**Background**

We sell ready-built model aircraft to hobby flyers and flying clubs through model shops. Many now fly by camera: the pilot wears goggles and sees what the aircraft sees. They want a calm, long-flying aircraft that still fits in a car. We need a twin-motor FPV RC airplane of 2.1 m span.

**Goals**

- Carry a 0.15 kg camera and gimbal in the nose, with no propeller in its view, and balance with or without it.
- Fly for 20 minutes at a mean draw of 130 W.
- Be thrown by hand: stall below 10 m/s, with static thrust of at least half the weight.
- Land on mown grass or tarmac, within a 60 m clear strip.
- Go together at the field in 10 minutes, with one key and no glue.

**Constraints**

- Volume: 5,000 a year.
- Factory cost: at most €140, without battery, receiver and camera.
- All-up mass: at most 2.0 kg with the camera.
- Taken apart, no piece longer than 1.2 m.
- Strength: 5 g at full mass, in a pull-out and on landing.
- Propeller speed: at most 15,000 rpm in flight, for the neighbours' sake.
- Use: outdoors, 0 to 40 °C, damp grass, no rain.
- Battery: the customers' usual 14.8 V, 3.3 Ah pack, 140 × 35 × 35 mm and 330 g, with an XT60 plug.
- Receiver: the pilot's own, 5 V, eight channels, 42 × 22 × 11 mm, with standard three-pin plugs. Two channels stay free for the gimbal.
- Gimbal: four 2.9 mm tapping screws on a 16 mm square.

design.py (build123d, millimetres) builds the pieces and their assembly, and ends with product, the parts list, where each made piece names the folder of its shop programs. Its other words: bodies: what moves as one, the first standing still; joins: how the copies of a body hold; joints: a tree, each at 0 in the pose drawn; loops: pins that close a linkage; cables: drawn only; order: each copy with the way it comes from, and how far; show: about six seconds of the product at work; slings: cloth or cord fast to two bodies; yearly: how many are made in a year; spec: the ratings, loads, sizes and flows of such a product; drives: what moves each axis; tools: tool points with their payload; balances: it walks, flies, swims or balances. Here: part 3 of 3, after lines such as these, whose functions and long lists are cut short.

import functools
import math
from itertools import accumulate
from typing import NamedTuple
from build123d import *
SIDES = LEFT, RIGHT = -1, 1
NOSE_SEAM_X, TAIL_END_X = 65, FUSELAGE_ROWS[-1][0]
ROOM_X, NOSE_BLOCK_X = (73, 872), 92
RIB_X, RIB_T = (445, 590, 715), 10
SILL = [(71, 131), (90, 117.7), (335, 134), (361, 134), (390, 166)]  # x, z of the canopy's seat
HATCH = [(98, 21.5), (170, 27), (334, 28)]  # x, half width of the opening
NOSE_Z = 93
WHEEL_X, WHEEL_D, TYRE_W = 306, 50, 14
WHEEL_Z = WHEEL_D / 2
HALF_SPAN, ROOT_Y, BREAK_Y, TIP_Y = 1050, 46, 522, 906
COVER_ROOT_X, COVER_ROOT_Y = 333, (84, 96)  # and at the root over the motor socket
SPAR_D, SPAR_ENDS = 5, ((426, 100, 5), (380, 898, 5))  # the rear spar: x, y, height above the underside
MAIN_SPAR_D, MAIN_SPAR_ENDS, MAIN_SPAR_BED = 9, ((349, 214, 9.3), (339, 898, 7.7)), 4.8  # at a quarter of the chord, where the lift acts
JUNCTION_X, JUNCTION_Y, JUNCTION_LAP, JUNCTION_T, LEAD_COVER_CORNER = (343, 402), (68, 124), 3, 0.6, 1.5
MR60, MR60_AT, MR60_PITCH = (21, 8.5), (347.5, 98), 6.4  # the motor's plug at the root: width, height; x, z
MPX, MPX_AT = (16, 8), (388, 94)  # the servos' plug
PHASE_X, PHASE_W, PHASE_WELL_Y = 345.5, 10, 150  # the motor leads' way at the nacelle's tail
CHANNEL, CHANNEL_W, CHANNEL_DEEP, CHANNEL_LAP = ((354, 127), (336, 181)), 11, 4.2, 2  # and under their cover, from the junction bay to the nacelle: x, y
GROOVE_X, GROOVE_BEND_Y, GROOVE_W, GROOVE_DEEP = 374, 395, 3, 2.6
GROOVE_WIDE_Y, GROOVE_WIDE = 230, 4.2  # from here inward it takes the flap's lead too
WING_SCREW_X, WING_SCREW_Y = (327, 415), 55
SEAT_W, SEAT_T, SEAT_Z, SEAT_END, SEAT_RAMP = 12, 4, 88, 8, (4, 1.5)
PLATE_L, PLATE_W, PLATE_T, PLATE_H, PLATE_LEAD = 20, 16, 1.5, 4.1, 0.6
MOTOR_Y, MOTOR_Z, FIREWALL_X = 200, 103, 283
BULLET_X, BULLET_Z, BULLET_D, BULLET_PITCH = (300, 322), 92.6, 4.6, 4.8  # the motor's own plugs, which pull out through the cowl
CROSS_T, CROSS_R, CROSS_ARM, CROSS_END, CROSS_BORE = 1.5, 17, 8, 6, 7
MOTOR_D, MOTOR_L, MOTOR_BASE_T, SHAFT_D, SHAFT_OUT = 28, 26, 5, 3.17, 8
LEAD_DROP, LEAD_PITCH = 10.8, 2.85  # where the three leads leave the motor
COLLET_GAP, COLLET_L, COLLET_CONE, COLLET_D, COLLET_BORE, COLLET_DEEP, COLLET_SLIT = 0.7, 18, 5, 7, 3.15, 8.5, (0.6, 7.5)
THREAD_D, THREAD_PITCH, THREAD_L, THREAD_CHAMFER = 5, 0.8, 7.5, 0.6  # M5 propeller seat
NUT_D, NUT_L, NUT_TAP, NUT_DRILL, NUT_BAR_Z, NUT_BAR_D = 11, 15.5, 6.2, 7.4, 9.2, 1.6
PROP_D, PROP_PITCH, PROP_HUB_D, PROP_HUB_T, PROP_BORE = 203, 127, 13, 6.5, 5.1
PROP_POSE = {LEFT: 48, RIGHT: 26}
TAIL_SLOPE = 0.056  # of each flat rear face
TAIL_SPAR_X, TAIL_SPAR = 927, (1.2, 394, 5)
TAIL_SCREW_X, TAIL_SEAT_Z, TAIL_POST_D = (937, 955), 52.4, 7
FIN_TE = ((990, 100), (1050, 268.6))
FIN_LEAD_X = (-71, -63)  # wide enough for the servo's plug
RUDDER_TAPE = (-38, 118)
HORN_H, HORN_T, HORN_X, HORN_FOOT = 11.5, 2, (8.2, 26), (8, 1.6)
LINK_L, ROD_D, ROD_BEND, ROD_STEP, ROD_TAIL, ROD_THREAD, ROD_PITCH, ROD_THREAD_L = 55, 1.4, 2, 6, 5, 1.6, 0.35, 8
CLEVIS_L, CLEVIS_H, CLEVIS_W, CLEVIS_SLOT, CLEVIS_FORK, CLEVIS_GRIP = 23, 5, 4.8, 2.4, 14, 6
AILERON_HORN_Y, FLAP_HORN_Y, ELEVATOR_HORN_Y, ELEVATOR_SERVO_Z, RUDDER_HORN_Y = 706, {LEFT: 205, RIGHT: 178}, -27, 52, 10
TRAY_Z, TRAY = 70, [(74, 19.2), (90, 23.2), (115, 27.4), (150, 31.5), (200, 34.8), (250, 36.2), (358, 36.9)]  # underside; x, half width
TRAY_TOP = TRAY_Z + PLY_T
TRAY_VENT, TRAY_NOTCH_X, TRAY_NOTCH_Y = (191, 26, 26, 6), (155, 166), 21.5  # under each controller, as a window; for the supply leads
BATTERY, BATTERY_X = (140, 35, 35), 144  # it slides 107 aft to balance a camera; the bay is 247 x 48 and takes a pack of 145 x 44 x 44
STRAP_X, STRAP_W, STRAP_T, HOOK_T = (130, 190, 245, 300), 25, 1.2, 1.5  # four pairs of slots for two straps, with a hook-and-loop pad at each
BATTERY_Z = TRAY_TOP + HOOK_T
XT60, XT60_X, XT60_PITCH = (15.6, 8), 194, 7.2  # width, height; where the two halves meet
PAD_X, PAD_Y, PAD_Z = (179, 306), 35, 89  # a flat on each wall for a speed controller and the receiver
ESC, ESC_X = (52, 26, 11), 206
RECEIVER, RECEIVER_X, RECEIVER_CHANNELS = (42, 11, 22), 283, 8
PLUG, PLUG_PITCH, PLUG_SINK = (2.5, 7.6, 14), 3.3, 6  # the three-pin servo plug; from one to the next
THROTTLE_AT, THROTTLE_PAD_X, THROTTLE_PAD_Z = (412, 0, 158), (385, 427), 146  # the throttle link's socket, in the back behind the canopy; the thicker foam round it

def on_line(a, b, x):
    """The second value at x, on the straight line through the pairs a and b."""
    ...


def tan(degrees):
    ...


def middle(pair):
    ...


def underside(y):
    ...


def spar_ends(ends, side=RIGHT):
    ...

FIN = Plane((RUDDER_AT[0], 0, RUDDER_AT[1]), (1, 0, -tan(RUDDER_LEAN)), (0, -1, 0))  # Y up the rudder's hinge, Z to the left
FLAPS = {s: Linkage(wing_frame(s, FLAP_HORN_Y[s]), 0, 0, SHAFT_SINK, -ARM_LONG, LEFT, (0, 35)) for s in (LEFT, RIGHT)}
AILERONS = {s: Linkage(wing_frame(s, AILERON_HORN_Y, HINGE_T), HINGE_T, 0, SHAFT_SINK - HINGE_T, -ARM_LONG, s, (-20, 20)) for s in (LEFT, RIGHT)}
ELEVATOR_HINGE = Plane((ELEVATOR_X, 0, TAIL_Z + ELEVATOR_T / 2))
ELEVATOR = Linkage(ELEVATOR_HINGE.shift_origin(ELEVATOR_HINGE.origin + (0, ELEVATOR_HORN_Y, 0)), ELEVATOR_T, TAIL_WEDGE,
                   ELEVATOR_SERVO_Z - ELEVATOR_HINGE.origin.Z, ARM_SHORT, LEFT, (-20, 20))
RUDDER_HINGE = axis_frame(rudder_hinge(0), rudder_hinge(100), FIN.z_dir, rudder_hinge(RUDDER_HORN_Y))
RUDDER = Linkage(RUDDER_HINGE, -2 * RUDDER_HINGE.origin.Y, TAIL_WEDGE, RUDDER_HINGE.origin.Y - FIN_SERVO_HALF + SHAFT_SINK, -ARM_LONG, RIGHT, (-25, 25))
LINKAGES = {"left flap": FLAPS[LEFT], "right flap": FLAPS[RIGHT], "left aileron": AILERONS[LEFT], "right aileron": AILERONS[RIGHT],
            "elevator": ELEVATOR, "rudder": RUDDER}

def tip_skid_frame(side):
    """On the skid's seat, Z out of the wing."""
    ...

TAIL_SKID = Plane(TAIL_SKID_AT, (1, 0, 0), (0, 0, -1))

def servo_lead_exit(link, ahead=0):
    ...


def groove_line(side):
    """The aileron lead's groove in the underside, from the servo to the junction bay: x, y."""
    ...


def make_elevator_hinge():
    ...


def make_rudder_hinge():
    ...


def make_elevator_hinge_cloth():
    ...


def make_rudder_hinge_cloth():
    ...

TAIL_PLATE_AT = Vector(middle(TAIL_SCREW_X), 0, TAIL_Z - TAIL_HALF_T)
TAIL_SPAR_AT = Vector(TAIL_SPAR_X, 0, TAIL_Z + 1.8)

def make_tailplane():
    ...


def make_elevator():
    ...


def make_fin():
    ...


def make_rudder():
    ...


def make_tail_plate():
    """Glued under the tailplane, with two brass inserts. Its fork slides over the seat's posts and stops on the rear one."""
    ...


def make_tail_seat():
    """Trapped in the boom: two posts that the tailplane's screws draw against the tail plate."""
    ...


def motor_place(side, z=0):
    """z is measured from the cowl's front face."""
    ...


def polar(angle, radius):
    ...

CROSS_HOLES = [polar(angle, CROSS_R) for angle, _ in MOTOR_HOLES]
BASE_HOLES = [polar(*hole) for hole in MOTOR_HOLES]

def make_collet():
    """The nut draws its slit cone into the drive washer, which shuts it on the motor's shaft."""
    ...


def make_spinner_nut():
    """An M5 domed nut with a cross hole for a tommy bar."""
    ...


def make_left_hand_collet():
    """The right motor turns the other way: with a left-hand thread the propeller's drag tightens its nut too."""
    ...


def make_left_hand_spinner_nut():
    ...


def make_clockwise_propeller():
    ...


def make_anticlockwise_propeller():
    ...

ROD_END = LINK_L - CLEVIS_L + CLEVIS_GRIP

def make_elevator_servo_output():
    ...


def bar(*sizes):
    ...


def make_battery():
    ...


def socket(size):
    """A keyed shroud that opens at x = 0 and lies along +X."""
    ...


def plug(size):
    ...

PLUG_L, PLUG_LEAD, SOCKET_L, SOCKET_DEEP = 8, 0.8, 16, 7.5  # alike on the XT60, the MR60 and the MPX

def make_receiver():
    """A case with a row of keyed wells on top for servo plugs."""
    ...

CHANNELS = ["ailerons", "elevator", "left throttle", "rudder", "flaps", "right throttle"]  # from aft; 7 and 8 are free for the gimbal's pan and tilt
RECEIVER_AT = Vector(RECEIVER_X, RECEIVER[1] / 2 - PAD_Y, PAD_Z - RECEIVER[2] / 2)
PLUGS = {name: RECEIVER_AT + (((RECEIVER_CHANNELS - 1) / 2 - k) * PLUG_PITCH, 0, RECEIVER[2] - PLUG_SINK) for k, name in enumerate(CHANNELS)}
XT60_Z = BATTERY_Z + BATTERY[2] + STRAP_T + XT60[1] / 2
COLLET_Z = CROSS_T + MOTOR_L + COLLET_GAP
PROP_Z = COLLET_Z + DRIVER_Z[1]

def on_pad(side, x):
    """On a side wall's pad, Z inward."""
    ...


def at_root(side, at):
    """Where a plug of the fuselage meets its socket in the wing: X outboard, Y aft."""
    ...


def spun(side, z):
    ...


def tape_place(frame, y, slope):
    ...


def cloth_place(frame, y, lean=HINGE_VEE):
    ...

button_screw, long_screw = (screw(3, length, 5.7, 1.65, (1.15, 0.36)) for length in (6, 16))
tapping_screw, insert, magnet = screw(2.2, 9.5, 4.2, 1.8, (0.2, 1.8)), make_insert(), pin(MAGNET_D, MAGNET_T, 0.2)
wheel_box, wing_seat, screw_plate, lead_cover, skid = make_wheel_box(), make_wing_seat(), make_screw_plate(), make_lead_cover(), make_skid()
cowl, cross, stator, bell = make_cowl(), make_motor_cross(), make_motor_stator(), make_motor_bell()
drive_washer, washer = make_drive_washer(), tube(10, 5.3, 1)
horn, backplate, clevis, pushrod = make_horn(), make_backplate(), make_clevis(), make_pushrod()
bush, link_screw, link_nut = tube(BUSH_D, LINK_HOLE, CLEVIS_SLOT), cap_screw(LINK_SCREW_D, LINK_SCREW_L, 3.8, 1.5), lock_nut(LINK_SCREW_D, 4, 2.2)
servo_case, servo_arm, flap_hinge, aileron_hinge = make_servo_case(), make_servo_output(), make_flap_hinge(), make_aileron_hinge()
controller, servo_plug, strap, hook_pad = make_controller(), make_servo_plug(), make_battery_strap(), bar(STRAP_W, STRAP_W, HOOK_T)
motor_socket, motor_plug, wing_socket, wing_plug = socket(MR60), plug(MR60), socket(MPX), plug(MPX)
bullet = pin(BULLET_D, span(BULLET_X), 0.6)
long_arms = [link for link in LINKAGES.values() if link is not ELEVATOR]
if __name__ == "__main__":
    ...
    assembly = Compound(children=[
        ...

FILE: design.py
        *[Pos(x, side * WING_SCREW_Y, SEAT_Z - PLATE_T) * Rot(180, 0, 0) * button_screw for side in SIDES for x in WING_SCREW_X],  # Wing screw
        *[frame.location * skid for frame in (tip_skid_frame(LEFT), tip_skid_frame(RIGHT), TAIL_SKID)],  # Skid
        *[motor_place(side) * cowl for side in SIDES],  # Cowl
        *[motor_place(side) * cross for side in SIDES],  # Motor cross
        *[motor_place(side, CROSS_T) * Pos(*at) * tapping_screw for side in SIDES for at in CROSS_HOLES],  # Cross screw
        *[motor_place(side) * Pos(*at) * Rot(180, 0, 0) * button_screw for side in SIDES for at in BASE_HOLES],  # Motor screw with thread lock
        *[motor_place(side, CROSS_T) * stator for side in SIDES],  # Motor stator
        *[spun(side, CROSS_T) * bell for side in SIDES],  # Motor bell
        spun(LEFT, COLLET_Z) * make_collet(),  # Collet-1
        spun(RIGHT, COLLET_Z) * make_left_hand_collet(),  # Left-hand collet-1
        *[spun(side, COLLET_Z) * drive_washer for side in SIDES],  # Drive washer
        spun(LEFT, PROP_Z) * make_clockwise_propeller(),  # Clockwise propeller-1
        spun(RIGHT, PROP_Z) * make_anticlockwise_propeller(),  # Anticlockwise propeller-1
        *[spun(side, PROP_Z + PROP_HUB_T) * washer for side in SIDES],  # Nut washer
        spun(LEFT, PROP_Z + PROP_HUB_T + 1) * make_spinner_nut(),  # Spinner nut-1
        spun(RIGHT, PROP_Z + PROP_HUB_T + 1) * make_left_hand_spinner_nut(),  # Left-hand spinner nut-1
        Location() * make_tailplane(),  # Tailplane-1
        Location() * make_elevator(),  # Elevator-1
        tape_place(ELEVATOR_HINGE, 0, TAIL_SLOPE) * make_elevator_hinge(),  # Elevator hinge-1
        cloth_place(ELEVATOR_HINGE, 0) * make_elevator_hinge_cloth(),  # Elevator hinge cloth-1
        Pos(TAIL_SPAR_AT) * bar(*TAIL_SPAR),  # Tail spar-1
        Pos(TAIL_PLATE_AT) * make_tail_plate(),  # Tail plate-1
        Pos(middle(TAIL_SCREW_X), 0, TAIL_SEAT_Z) * make_tail_seat(),  # Tail seat-1
        *[Pos(x, 0, TAIL_SEAT_Z) * Rot(180, 0, 0) * long_screw for x in TAIL_SCREW_X],  # Tail screw
        Location() * make_fin(),  # Fin-1
        Location() * make_rudder(),  # Rudder-1
        tape_place(RUDDER_HINGE, middle(RUDDER_TAPE) - RUDDER_HORN_Y, TAIL_SLOPE) * make_rudder_hinge(),  # Rudder hinge-1
        cloth_place(RUDDER_HINGE, middle(RUDDER_TAPE) - RUDDER_HORN_Y) * make_rudder_hinge_cloth(),  # Rudder hinge cloth-1
        *[link.servo.location * servo_case for link in long_arms],  # Servo case
        *[link.output * servo_arm for link in long_arms],  # Servo output
        ELEVATOR.servo.location * servo_case,  # Elevator servo case-1
        ELEVATOR.output * make_elevator_servo_output(),  # Elevator servo output-1
        *[link.horn * horn for link in LINKAGES.values()],  # Horn
        *[link.backplate * backplate for link in LINKAGES.values() if link is not RUDDER],  # Backplate
        RUDDER.backplate * backplate,  # Rudder backplate-1
        *[link.pushrod * pushrod for link in LINKAGES.values()],  # Pushrod
        *[link.clevis * clevis for link in LINKAGES.values()],  # Clevis
        *[link.clevis * Pos(0, 0, -CLEVIS_SLOT / 2) * bush for link in LINKAGES.values()],  # Clevis bush
        *[link.clevis * Rot(180, 0, 0) * Pos(0, 0, CLEVIS_W / 2) * link_screw for link in LINKAGES.values()],  # Clevis screw
        *[link.clevis * Pos(0, 0, CLEVIS_W / 2) * link_nut for link in LINKAGES.values()],  # Clevis nut
        Pos(BATTERY_X, 0, BATTERY_Z) * make_battery(),  # Battery-1
        *[Pos(x, 0, TRAY_Z) * strap for x in STRAP_X[:2]],  # Battery strap
        *[Pos(x, 0, TRAY_TOP + HOOK_T / 2) * hook_pad for x in STRAP_X],  # Battery pad
        Pos(XT60_X, 0, XT60_Z) * Rot(0, 0, 180) * plug(XT60),  # Battery plug-1
        Pos(XT60_X, 0, XT60_Z) * Rot(0, 0, 180) * socket(XT60),  # Battery socket-1
        *[on_pad(side, ESC_X) * controller for side in SIDES],  # Speed controller
        *[at_root(side, MR60_AT) * motor_socket for side in SIDES],  # Motor socket
        *[at_root(side, MR60_AT) * motor_plug for side in SIDES],  # Motor plug
        *[at_root(side, MPX_AT) * wing_socket for side in SIDES],  # Wing socket
        *[at_root(side, MPX_AT) * wing_plug for side in SIDES],  # Wing plug
        Plane(THROTTLE_AT, (0, 0, -1), (0, -1, 0)).location * wing_socket,  # Throttle socket-1
        Plane(THROTTLE_AT, (0, 0, -1), (0, -1, 0)).location * wing_plug,  # Throttle link-1
        *[Pos(BULLET_X[0], side * MOTOR_Y + k * BULLET_PITCH, BULLET_Z) * Rot(0, 90, 0) * bullet for side in SIDES for k in (-1, 0, 1)],  # Bullet connector
        Pos(RECEIVER_AT) * make_receiver(),  # Receiver-1
        *[Pos(at) * servo_plug for at in PLUGS.values()],  # Servo plug
    ])


# ==== Leads

def lead(d, finish, corners, aside=(0, 0)):
    """A cable along straight runs, bent at each corner to a little over three diameters; a core of a bundle lies aside of its middle."""
    corners = [Vector(c) for c in corners]
    ways = [(b - a).normalized() for a, b in zip(corners, corners[1:])]
    shift, radius = Plane((0, 0, 0), z_dir=ways[0]).from_local_coords(aside), 3.3 * d + math.hypot(*aside)
    stops = [(corners[0] + shift, ways[0])]
    for corner, before, after in zip(corners[1:], ways, ways[1:]):
        back = max(radius * tan(before.get_angle(after) / 2), 1)
        stops.append((corner + shift - before * back, before))
        shift -= (before + after) * (shift.dot(after) / (1 + before.dot(after)))
        stops.append((corner + shift + after * back, after))
    stops.append((corners[-1] + shift, ways[-1]))
    return {"d": d, "finish": finish, "through": [["airframe", list(at), list(way)] for at, way in stops]}


def into_plug(name, lane=0):
    """Forward along the left wall and down into a plug of the receiver; each channel lies over the one before."""
    at, high = PLUGS[name] + (0, lane, PLUG[2]), lead_height(name)
    return [(HATCH[-1][0] + 32, lane - 20, high), (HATCH[-1][0] - 4, lane - 20, high), (RECEIVER_X + 30, at.Y, high), (at.X, at.Y, high), at]


def lead_height(name):
    return PLUGS[name].Z + PLUG[2] + 4 + 2.1 * CHANNELS.index(name)


CORE_D, FEED_D, PHASE_D, SUPPLY_D, BATTERY_LEAD_D = 0.9, 1.3, 2.8, 3.2, 3.6  # 28, 22, 16, 14 and 12 AWG
POLES_Y = {"red plastic": LEFT, "black plastic": RIGHT}


def servo_lead(corners, d=CORE_D, colours=("brown", "red", "orange")):
    """Ground, 5 V and signal, in one bundle."""
    return [lead(d, f"{colour} plastic", corners, polar(120 * k, 0.58 * d)) for k, colour in enumerate(colours)]


def supply_leads():
    """From the battery's rear end up to the XT60 on its strap. All four leads of the socket go down at the left wall, and the right
    controller's pass under the tray, so that the socket swings aside and nothing lies across the battery."""
    leads, rear, front, wall = [], BATTERY_X + BATTERY[0] / 2, ESC_X - ESC[0] / 2, PAD_Y - 3.5
    notch, under = TRAY_NOTCH_Y + 2.3, TRAY_Z - 11
    for finish, pole in POLES_Y.items():
        y, low, x = pole * XT60_PITCH / 2, XT60_Z - 25, middle(TRAY_NOTCH_X) - 1.7 * pole
        leads.append(lead(BATTERY_LEAD_D, finish, [(rear, y, low), (rear + 14, y, low), (rear + 14, y, XT60_Z), (XT60_X + PLUG_L, y, XT60_Z)]))
        for side in SIDES:
            high, pad = XT60_Z - 1.65 * side, PAD_Z - 2 + 2 * side * pole
            way = [(x, 2 - wall, high), (x, 1 - wall, pad)] if side == LEFT else [(x, -notch, high), (x, -notch, under), (x, notch, under), (x, notch, pad)]
            leads.append(lead(SUPPLY_D, finish, [(XT60_X - SOCKET_L, y, high), (x, y, high), *way, (front, side * wall, pad)]))
    return leads


def phase_leads(side):
    """Controller to root plug, along the tray; root socket to bullet connector, through the covered channel; bullet connector to motor."""
    leads, wall, floor, low, rear = [], PAD_Y - 3.5, TRAY_TOP + PHASE_D / 2 + 0.2, MOTOR_Z - LEAD_DROP, ESC_X + ESC[0] / 2
    for k, finish in zip((-1, 0, 1), ("red plastic", "yellow plastic", "black plastic")):
        z, x, beside, well = PAD_Z - 3 + 3.2 * k, MR60_AT[0] + k * MR60_PITCH, wall - 3 * (k + 1), PHASE_X + k * LEAD_PITCH
        bullet, motor, riser = MOTOR_Y + k * BULLET_PITCH, MOTOR_Y + k * LEAD_PITCH, min(beside, ROOT_Y - PLUG_L - 12)
        channel = [(on_line(*(end[::-1] for end in CHANNEL), y) + 3 * k, y, underside(y) + CHANNEL_DEEP / 2 + 0.3)
                   for y in (JUNCTION_Y[1] - 10, PHASE_WELL_Y + 2)]
        ways = [[(rear, wall, z), (rear + 6, wall, z), (rear + 22, beside, floor), (x, beside, floor), (x, riser, MR60_AT[1]), (x, ROOT_Y - PLUG_L, MR60_AT[1])],
                [(x, ROOT_Y + SOCKET_L, MR60_AT[1]), (x, JUNCTION_Y[0] + 2, MR60_AT[1]), (well + 5, COVER_ROOT_Y[0] + 2, MR60_AT[1] - 2), *channel,
                 (well, PHASE_WELL_Y + 9, low - 1.5), (well, PHASE_WELL_Y + 22, low), (well, motor + 1.6, low), (BULLET_X[1] + 10, motor + 1.6, low),
                 (BULLET_X[1] + 2, bullet, BULLET_Z), (BULLET_X[1], bullet, BULLET_Z)],
                [(BULLET_X[0], bullet, BULLET_Z), (BULLET_X[0] - 3, bullet, BULLET_Z), (BULLET_X[0] - 12, motor, low), (FIREWALL_X - CROSS_T, motor, low)]]
        leads += [lead(PHASE_D, finish, [(u, side * v, w) for u, v, w in way]) for way in ways]
    return leads


def wing_servo_leads(side):
    """Servo to root socket; root plug to the receiver, where both wings' leads are crimped into one plug."""
    leads, in_groove = [], lambda x, y: (x, side * y, underside(y) + GROOVE_DEEP - 1.1)
    start, kink, bend, *_ = groove_line(side)
    aileron_way = [servo_lead_exit(AILERONS[side]), servo_lead_exit(AILERONS[side], 4.5), in_groove(start[0], start[1] - 2),
                   in_groove(*kink), in_groove(*bend), in_groove(GROOVE_X - 1, GROOVE_WIDE_Y)]
    out = servo_lead_exit(FLAPS[side])
    flap_way = [out, (GROOVE_X + 1, out.Y, out.Z), in_groove(GROOVE_X + 1, abs(out.Y) - 10)]
    for k, way, name in ((-1, aileron_way, "ailerons"), (1, flap_way, "flaps")):
        x, z, inner = MPX_AT[0] + 3 * k, MPX_AT[1], ROOT_Y - PLUG_L
        leads += servo_lead([*way, in_groove(GROOVE_X + k, JUNCTION_Y[1] - 7), (x, side * 92, z), (x, side * (ROOT_Y + SOCKET_L), z)])
        leads += servo_lead([(x, side * inner, z), (x, side * (inner - 12), z), (x, side * (inner - 12), lead_height(name)), *into_plug(name, 1.1 * side)])
    return leads


def receiver_leads():
    foot = Vector(ESC_X - ESC[0] / 2 + 6, PAD_Y - 3.5, PAD_Z + ESC[1] / 2)
    plug_top, high = PLUGS["left throttle"] + (0, 0, PLUG[2]), lead_height("right throttle") + 1
    leads = servo_lead([(foot.X, -foot.Y, foot.Z), (foot.X, -foot.Y, foot.Z + 8), (RECEIVER_X - 40, -foot.Y, foot.Z + 8),
                        (RECEIVER_X - 20, plug_top.Y + 4, high - 4), (plug_top.X, plug_top.Y + 3, high - 4), plug_top], FEED_D, ("brown", "red"))
    # Both signals pass through the throttle link; the right one takes its ground along
    x, low, wall, over = THROTTLE_AT[0], THROTTLE_AT[2] - SOCKET_L, -PAD_Y - 0.4, foot.Z + 3.6
    for way in ([(ESC_X - 10, -foot.Y, foot.Z), (ESC_X - 10, -foot.Y, over), (ESC_X + 39, wall, over), (x, wall, over), (x, -2, low - 11), (x, -2, low)],
                [(x - 5, -2, low), (x - 5, -2, low - 8), (x - 17, -16, lead_height("left throttle")), *into_plug("left throttle", -2)]):
        leads.append(lead(CORE_D, "orange plastic", way))
    for way in ([foot, foot + (0, 0, 8), (x + 5, foot.Y, foot.Z + 8), (x + 5, 2, low - 11), (x + 5, 2, low)],
                [(x - 4, 2, low), (x - 4, 2, lead_height("right throttle")), *into_plug("right throttle")]):
        leads += servo_lead(way, colours=("brown", "orange"))
    out = servo_lead_exit(ELEVATOR)
    leads += servo_lead([out, (ROOM_X[1] - 15, out.Y, out.Z), (RIB_X[2] + 20, 2, 64), (RIB_X[0] - 15, 2, 64),
                         (RIB_X[0] - 20, 2, lead_height("elevator")), *into_plug("elevator")])
    out = FIN.to_local_coords(servo_lead_exit(RUDDER))
    down = [FIN.from_local_coords(p) for p in (out, (middle(FIN_LEAD_X), out.Y, out.Z), (middle(FIN_LEAD_X), -94, out.Z))]
    leads += servo_lead([*down, (845, 6, 85), (810, 6, 68), (RIB_X[2] + 20, 5, 68), (RIB_X[0] - 13, 5, 68),
                         (RIB_X[0] - 17, 5, lead_height("rudder")), *into_plug("rudder")])
    return leads


# ==== Product

def copies(name, *numbers):
    return [f"{name}-{k}" for k in numbers]


def put(what, way=None, travel=30):
    return {"put": [what] if isinstance(what, str) else what, **({"from": list(way), "travel": travel} if way is not None else {})}


def group(name, *steps):
    return {"group": name, "steps": list(steps)}


def made(name, material, finish, **more):
    return {name: {"folder": name.lower().replace(" ", "_").replace("-", "_"), "material": material, "finish": finish, **more}}


def hinge(name, on, moves, at, axis, **more):
    return {"name": name, "type": "hinge", "on": on, "moves": moves, "at": list(at), "axis": list(axis), **more}

WHITE, WHITE_PAINT, RED, BLACK = "#f4f4f0 plastic", "#f4f4f0 paint", "#d8232a plastic", "black plastic"
X, Y, Z = Vector(1, 0, 0), Vector(0, 1, 0), Vector(0, 0, 1)
HALVES = ["Left fuselage-1", "Right fuselage-1"]
MOTOR = "brushless outrunner motor 2212 1400 rpm/V 14.8 V 300 W, sensorless"
SERVO = "digital servo 9 g 5 V 0.13 N m, with spur gearbox and potentiometer"
SERVO_TORQUE, SERVO_SPEED = 0.13, 500  # N m stalled, of which half is lasting; degrees a second
SURFACES = {  # the moving piece, the fixed one, the hinge, the servo's case and output
    "left flap": ("Left flap-1", "Left wing-1", "Flap hinge-1", "Servo case-1", "Servo output-1"),
    "right flap": ("Right flap-1", "Right wing-1", "Flap hinge-2", "Servo case-2", "Servo output-2"),
    "left aileron": ("Left aileron-1", "Left wing-1", "Aileron hinge-1", "Servo case-3", "Servo output-3"),
    "right aileron": ("Right aileron-1", "Right wing-1", "Aileron hinge-2", "Servo case-4", "Servo output-4"),
    "elevator": ("Elevator-1", "Tailplane-1", "Elevator hinge-1", "Elevator servo case-1", "Elevator servo output-1"),
    "rudder": ("Rudder-1", "Fin-1", "Rudder hinge-1", "Servo case-5", "Servo output-5")}
WINGS = [(1, LEFT, "left", "Left"), (2, RIGHT, "right", "Right")]
ROTORS = {LEFT: ["Collet-1", "Drive washer-1", "Clockwise propeller-1", "Nut washer-1", "Spinner nut-1"],
          RIGHT: ["Left-hand collet-1", "Drive washer-2", "Anticlockwise propeller-1", "Nut washer-2", "Left-hand spinner nut-1"]}

pieces = {}
for name in ("Left fuselage", "Right fuselage", "Left wing", "Right wing", "Left wing cover", "Right wing cover", "Left flap", "Right flap",
             "Left aileron", "Right aileron", "Tailplane", "Elevator"):
    pieces |= made(name, "foam", WHITE)
for name, finish in (("Nose cap", RED), ("Fin", RED), ("Rudder", RED), ("Canopy", "#14181f plastic"), ("Tyre", "black rubber")):
    pieces |= made(name, "foam", finish)
for name in ("Wing seat", "Screw plate", "Tail seat", "Tail plate", "Wheel hub", "Lead cover", "Motor lead cover", "Backplate"):
    pieces |= made(name, "ABS", WHITE)
pieces |= made("Skid", "ABS", WHITE_PAINT) | made("Cowl", "PA6-GF30", WHITE_PAINT) | {"Rudder backplate": {**pieces["Backplate"], "finish": RED}}
for name in ("Flap hinge", "Aileron hinge", "Elevator hinge", "Rudder hinge"):
    pieces |= made(name, "PET", RED if name == "Rudder hinge" else WHITE, flexible=True) | made(f"{name} cloth", "fabric", "white fabric")
for name in ("Battery tray", "Gimbal plate", "Bulkhead", "Hatch tongue", "Inner rib", "Outer rib"):
    pieces |= made(name, "plywood", "plywood")
pieces |= made("Wheel box", "ABS", BLACK) | made("Horn", "PA6", WHITE, set=True) | made("Motor cross", "aluminium 5052-H32", "#1c1c1e anodised")
pieces |= made("Clockwise propeller", "PA6-GF30", BLACK) | made("Anticlockwise propeller", "PA6-GF30", BLACK)
pieces |= made("Drive washer", "aluminium 6061-T6", "aluminium")


def thread(male, d, pitch, start, end):
    return {"male": male, "d": d, "pitch": pitch, "from": list(start), "to": list(end)}


for name in ("Collet", "Left-hand collet"):
    pieces |= made(name, "aluminium 6061-T6", "aluminium", threads=[thread(True, THREAD_D, THREAD_PITCH, Z * COLLET_L, Z * (COLLET_L - THREAD_L))])
for name in ("Spinner nut", "Left-hand spinner nut"):
    pieces |= made(name, "aluminium 6061-T6", "#1c1c1e anodised", threads=[thread(False, THREAD_D, THREAD_PITCH, Z * 0, Z * NUT_TAP)])
pieces |= made("Clevis", "PA6", WHITE, threads=[thread(False, ROD_THREAD, ROD_PITCH, X * -CLEVIS_L, X * -CLEVIS_FORK)])
pieces |= made("Pushrod", "stainless spring steel 301", "stainless steel", threads=[thread(True, ROD_THREAD, ROD_PITCH, X * ROD_END, X * (ROD_END - ROD_THREAD_L))])


def bought(what, finish, material, grams, **more):
    return {"bought": what, "finish": finish, "material": material, "grams": grams, **more}


pieces |= {
    "Motor stator": bought(MOTOR, "black paint", "aluminium", 29,
                           threads=[thread(False, 3, 0.5, (*at, 0), (*at, MOTOR_BASE_T)) for at in BASE_HOLES]),
    "Motor bell": bought(MOTOR, "black paint", "steel", 24),
    "Servo case": bought(SERVO, BLACK, "ABS", 8.4),
    "Servo output": bought(SERVO, WHITE, "PA6", 0.6),
    "Elevator servo case": bought(SERVO + ", short arm", BLACK, "ABS", 8.4),
    "Elevator servo output": bought(SERVO + ", short arm", WHITE, "PA6", 0.6),
    "Speed controller": bought("brushless speed controller 40 A 14.8 V with 5 V 3 A regulator, motor brake, speed limit and supply current limit", BLACK, "FR4", 32),
    "Receiver": bought("radio receiver 2.4 GHz 8 channels 5 V 0.2 W", BLACK, "ABS", 9),
    "Battery": bought("lithium polymer battery 4S 14.8 V 3.3 Ah 30C with balance lead", "#24508f plastic", "PVC", 330),
    "Battery strap": bought("hook-and-loop strap 25 x 200", "black fabric", "fabric", 3.5),
    "Battery pad": bought("self-adhesive hook-and-loop pad 25 x 25", "black fabric", "fabric", 0.4),
    "Battery plug": bought("XT60 plug 60 A", "yellow plastic", "PA6", 3.5),
    "Battery socket": bought("XT60 socket 60 A", "yellow plastic", "PA6", 3.5),
    "Motor plug": bought("MR60 three-pole plug 60 A", "yellow plastic", "PA6", 3),
    "Motor socket": bought("MR60 three-pole socket 60 A", "yellow plastic", "PA6", 3),
    "Bullet connector": bought("3.5 mm bullet connector pair 50 A, sleeved", BLACK, "brass", 1.1),
    "Wing plug": bought("MPX six-pole plug 35 A", "green plastic", "PA6", 1.8),
    "Wing socket": bought("MPX six-pole socket 35 A", "green plastic", "PA6", 1.8),
    "Throttle socket": bought("MPX six-pole socket 35 A", "green plastic", "PA6", 1.8),
    "Throttle link": bought("MPX six-pole plug 35 A, its poles bridged in pairs", "green plastic", "PA6", 1.8),
    "Clevis bush": bought("brass tube 3 x 2.1 x 2.4", "brass", "brass", 0.07),
    "Clevis screw": {"bought": "ISO4762 M2x8", "finish": "blackened steel"},
    "Clevis nut": {"bought": "ISO10511 M2", "finish": "blackened steel"},
    "Servo plug": bought("three-pin servo plug 2.54 mm 3 A", BLACK, "PA6", 0.4),
    "Wing joiner": bought("carbon fibre tube 10 x 8 x 660", BLACK, "carbon fibre", 29),
    "Wing sleeve": bought("carbon fibre tube 11 x 10.1 x 284", BLACK, "carbon fibre", 6.6),
    "Centre sleeve": bought("carbon fibre tube 11 x 10.1 x 92", BLACK, "carbon fibre", 2),
    "Main spar": bought("roll-wrapped carbon fibre tube 9 x 8 x 685", BLACK, "carbon fibre", 14.2),
    "Wing spar": bought("carbon fibre tube 5 x 3 x 800", BLACK, "carbon fibre", 15.5),
    "Boom tube": bought("carbon fibre tube 6 x 4.5 x 450", BLACK, "carbon fibre", 8.5),
    "Tail spar": bought("carbon fibre strip 5 x 1.2 x 394", BLACK, "carbon fibre", 3.7),
    "Aileron strip": bought("carbon fibre strip 3 x 1 x 334", BLACK, "carbon fibre", 1.5),
    "Magnet": {"bought": "MAGNET 6x3"},
    "Insert": {"bought": "INSERT M3x4"},
    "Wheel axle": bought("brass tube 4 x 3.1 x 12.6", "brass", "brass", 0.55),
    "Axle screw": {"bought": "ISO4762 M3x20"},
    "Axle nut": {"bought": "ISO10511 M3"},
    "Nut washer": {"bought": "ISO7089 M5"},
    "Wing screw": {"bought": "ISO7380 M3x6", "finish": "blackened steel"},
    "Tail screw": {"bought": "ISO7380 M3x16", "finish": "blackened steel"},
    "Motor screw with thread lock": {"bought": "ISO7380 M3x6"},
    "Cross screw": {"bought": "TAPPING 2.2x9.5", "finish": "blackened steel"}}

bodies = {"airframe": HALVES, "wheel": ["Wheel hub-1", "Tyre-1"]}
joints = [hinge("wheel", "airframe", "wheel", (WHEEL_X, 0, WHEEL_Z), Y)]
loops, drives, slings = [], [], []
joins = [[*HALVES, "glue"], ["Tyre-1", "Wheel hub-1", "glue"], ["Hatch tongue-1", "Canopy-1", "glue"], ["Tail spar-1", "Tailplane-1", "glue"],
         ["Tail plate-1", "Tailplane-1", "glue"], ["Elevator servo case-1", HALVES[0], "glue"]]
joins += [[name, half, "glue"] for half in HALVES for name in ("Gimbal plate-1", "Bulkhead-1", "Battery tray-1", "Boom tube-1", "Wing seat-1", "Wing seat-2",
                                                                "Centre sleeve-1", "Tail seat-1", "Magnet-5", "Magnet-6", "Fin-1", "Skid-3", "Throttle socket-1")]
joins += [["Receiver-1", HALVES[0], "glue"], *([f"Speed controller-{k}", HALVES[k - 1], "glue"] for k in (1, 2))]
joins += [[f"{name}-{k}", f"{title} wing-1", "glue"] for name in ("Lead cover", "Motor lead cover") for k, _, _, title in WINGS]
joins += [[name, "Battery tray-1", "glue"] for name in ("Bulkhead-1", *copies("Battery pad", 1, 2, 3, 4))]
joins += [[f"Insert-{k + 1}", seat, "press"] for k, seat in enumerate(copies("Wing seat", 1, 2, 1, 2) + copies("Tail plate", 1, 1))]
joins += [[f"Servo plug-{k + 1}", "Receiver-1", "press"] for k in range(len(PLUGS))]
joins += [["Throttle link-1", "Throttle socket-1", "press"]]
joins += [["Battery plug-1", "Battery socket-1", "press"], *([f"{name} plug-{k}", f"{name} socket-{k}", "press"] for name in ("Motor", "Wing") for k in (1, 2))]
joins += [["Battery plug-1", "Battery strap-2", "rests"], *([f"Bullet connector-{3 * k - n}", f"{title} wing-1", "rests"] for k, _, _, title in WINGS for n in range(3))]
joins += [[strap, name, "tie"] for strap in copies("Battery strap", 1, 2) for name in ("Battery-1", "Battery tray-1")]
joins += [[ROTORS[side][0], f"Motor bell-{k}", "clamp"] for k, side, _, _ in WINGS]


def cloth_of(tape):
    return tape.replace("hinge", "hinge cloth")


def backplate_of(k):
    return f"Backplate-{k}" if k < len(LINKAGES) else "Rudder backplate-1"


for k, (name, link) in enumerate(LINKAGES.items(), 1):
    surface, fixed, tape, case, output = SURFACES[name]
    axis, gearing = link.frame.y_dir, (link.drop + HORN_H) / abs(link.arm)
    bodies |= {name: [surface, f"Horn-{k}", backplate_of(k)], f"{name} arm": [output],
               f"{name} rod": [f"{part}-{k}" for part in ("Pushrod", "Clevis", "Clevis bush", "Clevis screw", "Clevis nut")]}
    slings.append([cloth_of(tape), "airframe", name])
    joints += [hinge(name, "airframe", name, link.frame.origin, axis, range=list(link.travel), flexes=tape),
               hinge(f"{name} servo", "airframe", f"{name} arm", link.servo.origin, axis),
               hinge(f"{name} rod", f"{name} arm", f"{name} rod", link.arm_pin, axis)]
    loops.append({"between": [f"{name} rod", name], "at": list(link.horn_pin), "axis": list(axis)})
    drives.append({"joint": name, "by": [case, output], "rated": round(SERVO_TORQUE * gearing / 2, 3), "peak": round(SERVO_TORQUE * gearing, 3),
                   "speed": round(SERVO_SPEED / gearing), "brake": False})
    joins += [[strip, part, "glue"] for strip in (tape, cloth_of(tape)) for part in (fixed, surface)]  # with contact cement
    joins += [[f"Horn-{k}", surface, "glue"], [f"Horn-{k}", backplate_of(k), "stake"]]
    joins += [[case, fixed, "glue"]] * (link is not ELEVATOR)

for k, side, word, title in WINGS:
    panel = f"{title} wing-1"
    bodies[f"{word} propeller"] = [f"Motor bell-{k}", *ROTORS[side]]
    bodies[f"{word} aileron"].append(f"Aileron strip-{k}")
    joints.append(hinge(f"{word} propeller", "airframe", f"{word} propeller", motor_place(side, PROP_Z).position, -X))
    # 6.8 mN m an ampere: 20 A lasting, 40 A at peak as it spins up. The controller is set to draw 15 A from the pack at most (220 W, 250 when it is full),
    # so full throttle is 12,400 rpm, 20 A in the winding and 9.5 N of thrust when standing, and 15,000 rpm in fast flight.
    drives.append({"joint": f"{word} propeller", "by": [f"Motor stator-{k}", f"Motor bell-{k}"], "rated": 0.136, "peak": 0.27, "speed": 90000, "brake": False})
    joins += [[name, panel, "glue"] for name in (f"{title} wing cover-1", *copies("Screw plate", 2 * k - 1, 2 * k),
                                                 *(f"{n}-{k}" for n in ("Wing sleeve", "Wing spar", "Main spar", "Inner rib", "Outer rib",
                                                                        "Motor socket", "Wing socket", "Skid", "Cowl")))]
    joins += [[f"{rib}-{k}", f"{name}-{k}", "glue"] for rib in ("Inner rib", "Outer rib") for name in ("Wing sleeve", "Wing spar", "Main spar")]
    joins += [[f"{name}-{k}", HALVES[k - 1], "glue"] for name in ("Motor plug", "Wing plug")]
    joins += [[f"Aileron strip-{k}", f"{title} aileron-1", "glue"], [f"Wheel box-{k}", HALVES[k - 1], "glue"],
              [f"Magnet-{k}", "Gimbal plate-1", "glue"], [f"Magnet-{k + 2}", "Nose cap-1", "glue"], [f"Magnet-{k + 6}", "Canopy-1", "glue"],
              [f"Magnet-{k}", f"Magnet-{k + 2}", "magnet"], [f"Magnet-{k + 4}", f"Magnet-{k + 6}", "magnet"]]


def surface_steps(name):
    """The control surface is hung by its film and its cloth; the horn is glued in and staked over its backplate."""
    link, k = LINKAGES[name], list(LINKAGES).index(name) + 1
    surface, _, tape, _, _ = SURFACES[name]
    out, up = link.frame.z_dir * (1 if link.drop else -1), Plane(link.horn).z_dir
    strip = [put(f"Aileron strip-{k - 2}", -link.frame.z_dir)] if "aileron" in name else []
    return [put(surface, link.frame.x_dir, 70), put(tape, out), put(cloth_of(tape), -out), *strip, put(f"Horn-{k}", -up), put(backplate_of(k), up)]


def rod_steps(name):
    link, k = LINKAGES[name], list(LINKAGES).index(name) + 1
    clevis = Plane(link.clevis)
    return [put(f"Clevis bush-{k}", -clevis.z_dir, 10), put(f"Clevis-{k}", -clevis.x_dir, 10), {"put": [f"Pushrod-{k}"], "in_place": "threaded"},
            put(f"Clevis screw-{k}", -clevis.z_dir, 12), put(f"Clevis nut-{k}", clevis.z_dir, 5)]


def spar_way(ends, side):
    a, b = spar_ends(ends, side)
    return (b - a).normalized()


def servo_step(name):
    return put(list(SURFACES[name][3:]), -LINKAGES[name].frame.z_dir)


order = [group("wheel", put("Wheel hub-1"), put("Tyre-1", Y), put("Wheel axle-1", Y)),
         group("wheel box", put("Wheel box-1"), put("Axle nut-1", -Y)),
         group("gimbal plate", put("Gimbal plate-1"), put(copies("Magnet", 1, 2), -X)),
         group("nose", put("Nose cap-1"), put(copies("Magnet", 3, 4), X)),
         group("canopy", put("Canopy-1"), put(["Hatch tongue-1", *copies("Magnet", 7, 8)], -Z)),
         *(group(f"seat {k}", put(f"Wing seat-{k}"), put(copies("Insert", k, k + 2), Z)) for k in (1, 2)),
         group("tail plate", put("Tail plate-1"), put(copies("Insert", 5, 6), Z)),
         group("tailplane", put("Tailplane-1"), put("Tail spar-1", Z), put("@tail plate", -Z), *surface_steps("elevator")),
         group("tray", put("Battery tray-1"), put(copies("Battery pad", 1, 2, 3, 4), Z), {"put": copies("Battery strap", 1, 2), "in_place": "threaded"}),
         group("fin", put("Fin-1"), servo_step("rudder"), *surface_steps("rudder"), *rod_steps("rudder"))]
for k, side, word, title in WINGS:
    four = range(4 * k - 3, 4 * k + 1)
    order += [group(f"{word} motor", put([f"Motor stator-{k}", f"Motor bell-{k}"]), put(f"Motor cross-{k}", X), put(copies("Motor screw with thread lock", *four), X)),
              group(f"{word} spars", put(f"Wing sleeve-{k}"), put(f"Inner rib-{k}", Y * side, 120), put(f"Outer rib-{k}", Y * side),
                    put(f"Main spar-{k}", spar_way(MAIN_SPAR_ENDS, side), 130), put(f"Wing spar-{k}", spar_way(SPAR_ENDS, side), 240)),
              group(f"{word} half", put(HALVES[k - 1]), put(f"Speed controller-{k}", Y * -side), put([f"Motor plug-{k}", f"Wing plug-{k}"], Y * -side)),
              group(f"{word} wing", put(f"{title} wing-1"), put(f"@{word} spars", Z), put([f"Motor socket-{k}", f"Wing socket-{k}"], Z),
                    put(copies("Screw plate", 2 * k - 1, 2 * k), -Z),
                    put(f"Skid-{k}", tip_skid_frame(side).z_dir), *(put(f"Bullet connector-{3 * k - n}", -X, 40) for n in range(3)), put(f"Cowl-{k}", -X),
                    put(f"@{word} motor", -X), put(copies("Cross screw", *four), -X, 45),
                    servo_step(f"{word} flap"), servo_step(f"{word} aileron"), put(f"{title} wing cover-1", Z), put(f"Lead cover-{k}", -Z),
                    put(f"Motor lead cover-{k}", -Z),
                    *(step for name in (f"{word} flap", f"{word} aileron") for step in surface_steps(name) + rod_steps(name)))]
# The harness and both tail servos' leads are laid in the open left half, with the right half lying beside it, before the two are glued shut.
# The wings' plugs go home as the panels are slid on. Each lead's plug is part of it; here it is put where it is plugged in
order += [put("@left half"), put("@wheel box", Y), put("Wheel box-2", Y), put("Bulkhead-1", Y, 50), put("@tray", Y, 80), put("@seat 1", Y, 130),
          put("@seat 2", Y, 130), put("Centre sleeve-1", Y, 100), put(["Boom tube-1", "Tail seat-1", "Throttle socket-1", *copies("Magnet", 5, 6)], Y),
          put(list(SURFACES["elevator"][3:]), -Y, 40), put("@fin", Y, 60), put("@right half", Y, 80),
          put("@wheel", -Z, 50), put("Axle screw-1", Y, 40), {"put": ["Receiver-1"], "path": [[0, 20, 0], [0, 0, 80]]},
          put("@gimbal plate", -X), put("Skid-3", -Z), put("@tailplane", X, 120), put(copies("Tail screw", 1, 2), -Z, 50), *rod_steps("elevator"),
          put("Wing joiner-1", Y, 420), put("@left wing", -Y, 320), put("@right wing", Y, 320), put(copies("Wing screw", 1, 2, 3, 4), -Z),
          *({"put": [f"Servo plug-{k + 1}"], "path": [[0, 0, PLUG_SINK + 8.5], [0, 20, 0], [0, 0, 40]]} for k in range(len(PLUGS)))]
order += [put(name, -X) for side in SIDES for name in ROTORS[side]]
# The straps lie open while the battery is laid on its pads, and are drawn closed
order += [{"put": ["Battery-1"], "path": [[30, 0, 6], [0, 0, 100]],
           "turn": {"at": [BATTERY_X - BATTERY[0] / 2, 0, BATTERY_Z + BATTERY[2]], "axis": [0, -1, 0], "angle": 11}},
          put("Battery plug-1", Z), put("Battery socket-1", -X, 10),
          put("@nose", -X), {**put("@canopy", (1, 0, 0.25), 40), "turn": {"at": [SILL[1][0], 0, SILL[1][1]], "axis": [0, -1, 0], "angle": 8}},
          put("Throttle link-1", Z)]


def flight(turns, controls):
    return {"move": {"left propeller": 360 * turns, "right propeller": -360 * turns, **controls}, "seconds": 1.2, "steady": True}


product = {
    "name": "Twin-motor FPV RC airplane",
    "yearly": 5000,
    "pieces": pieces,
    "bodies": bodies,
    "joins": joins,
    "joints": joints,
    "loops": loops,
    "slings": slings,
    "drives": drives,
    "tools": [{"on": "Gimbal plate-1", "at": [NOSE_SEAM_X, 0, NOSE_Z], "payload_kg": 0.15}],
    # It is launched by hand, and lands on its wheel with the motors braked; the stopped blades turn aside if they touch. At rest it leans on a tip skid,
    # and the low propeller has no room to turn: the motors are run only in the hand or in the air.
    "balances": True,
    # 14.8 V rail, 31 A at most: battery (3.3 Ah, 99 A) > XT60 (60 A), which is the main switch > a red and a black 14 AWG lead to each 40 A speed controller,
    # which limits its draw to 15 A and its speed to 15,000 rpm. A camera and its transmitter are the owner's, and take their supply from the pack's balance lead.
    # Each motor: three phase leads from its controller, through an MR60 at the wing's root and bullet connectors; no encoder, the controller reads back-EMF.
    # 5 V rail, 3 A: the left controller's regulator > its throttle lead (22 AWG) > receiver > six servos (0.4 A each stalled).
    # The right controller's throttle lead carries signal and ground only, and both pass through the throttle link, as the left one's signal does.
    # Servos: ailerons on channel 1 and flaps on 5, by Y-leads and an MPX plug at each root; elevator on 2 and rudder on 4 through the boom.
    # Each has its own potentiometer and driver.
    # Where the servo leads lie in open grooves, under the wings and down the fin, they are bedded in contact cement from end to end.
    # Stop: the controllers arm only at low throttle and cut the motors when the signal fails; pulling the throttle link cuts both signals,
    # and pulling the XT60 cuts everything.
    # There is no fuse, as is usual on such models; the controllers cut at low voltage and when too hot, and the pack is charged outside by its balance lead.
    # The balance lead, the receiver's aerials and the spare length that lets a motor be drawn out to its connectors are not drawn
    "cables": [*supply_leads(), *phase_leads(LEFT), *phase_leads(RIGHT), *wing_servo_leads(LEFT), *wing_servo_leads(RIGHT), *receiver_leads()],
    "order": order,
    "show": [flight(3.25, {"left flap": 15, "right flap": 15, "elevator": -20}),  # launch by hand, and climb
             flight(7.375, {"left flap": 0, "right flap": 0, "elevator": -5, "left aileron": -20, "right aileron": 20, "rudder": -25}),  # left turn
             flight(11.25, {"elevator": 20, "left aileron": 20, "right aileron": -20, "rudder": 25}),  # right turn, diving
             {"move": {"left propeller": 13 * 360 + PROP_POSE[LEFT], "right propeller": -13 * 360 + PROP_POSE[RIGHT], "left flap": 35, "right flap": 35,
                       "elevator": 0, "left aileron": 0, "right aileron": 0, "rudder": 0}, "seconds": 1.4},  # approach: the propellers stop
             {"move": {"wheel": -720, "elevator": -15}, "seconds": 1.2}],  # landing
    # 130 W is the mean over a flight; full throttle takes 450
    "spec": {"size": [FIN_TE[1][0], 2 * HALF_SPAN, None], "grams": 1500, "volts": 14.8, "watts": 130, "run_hours": 0.33, "use": "outdoor", "rpm": 15000},
}
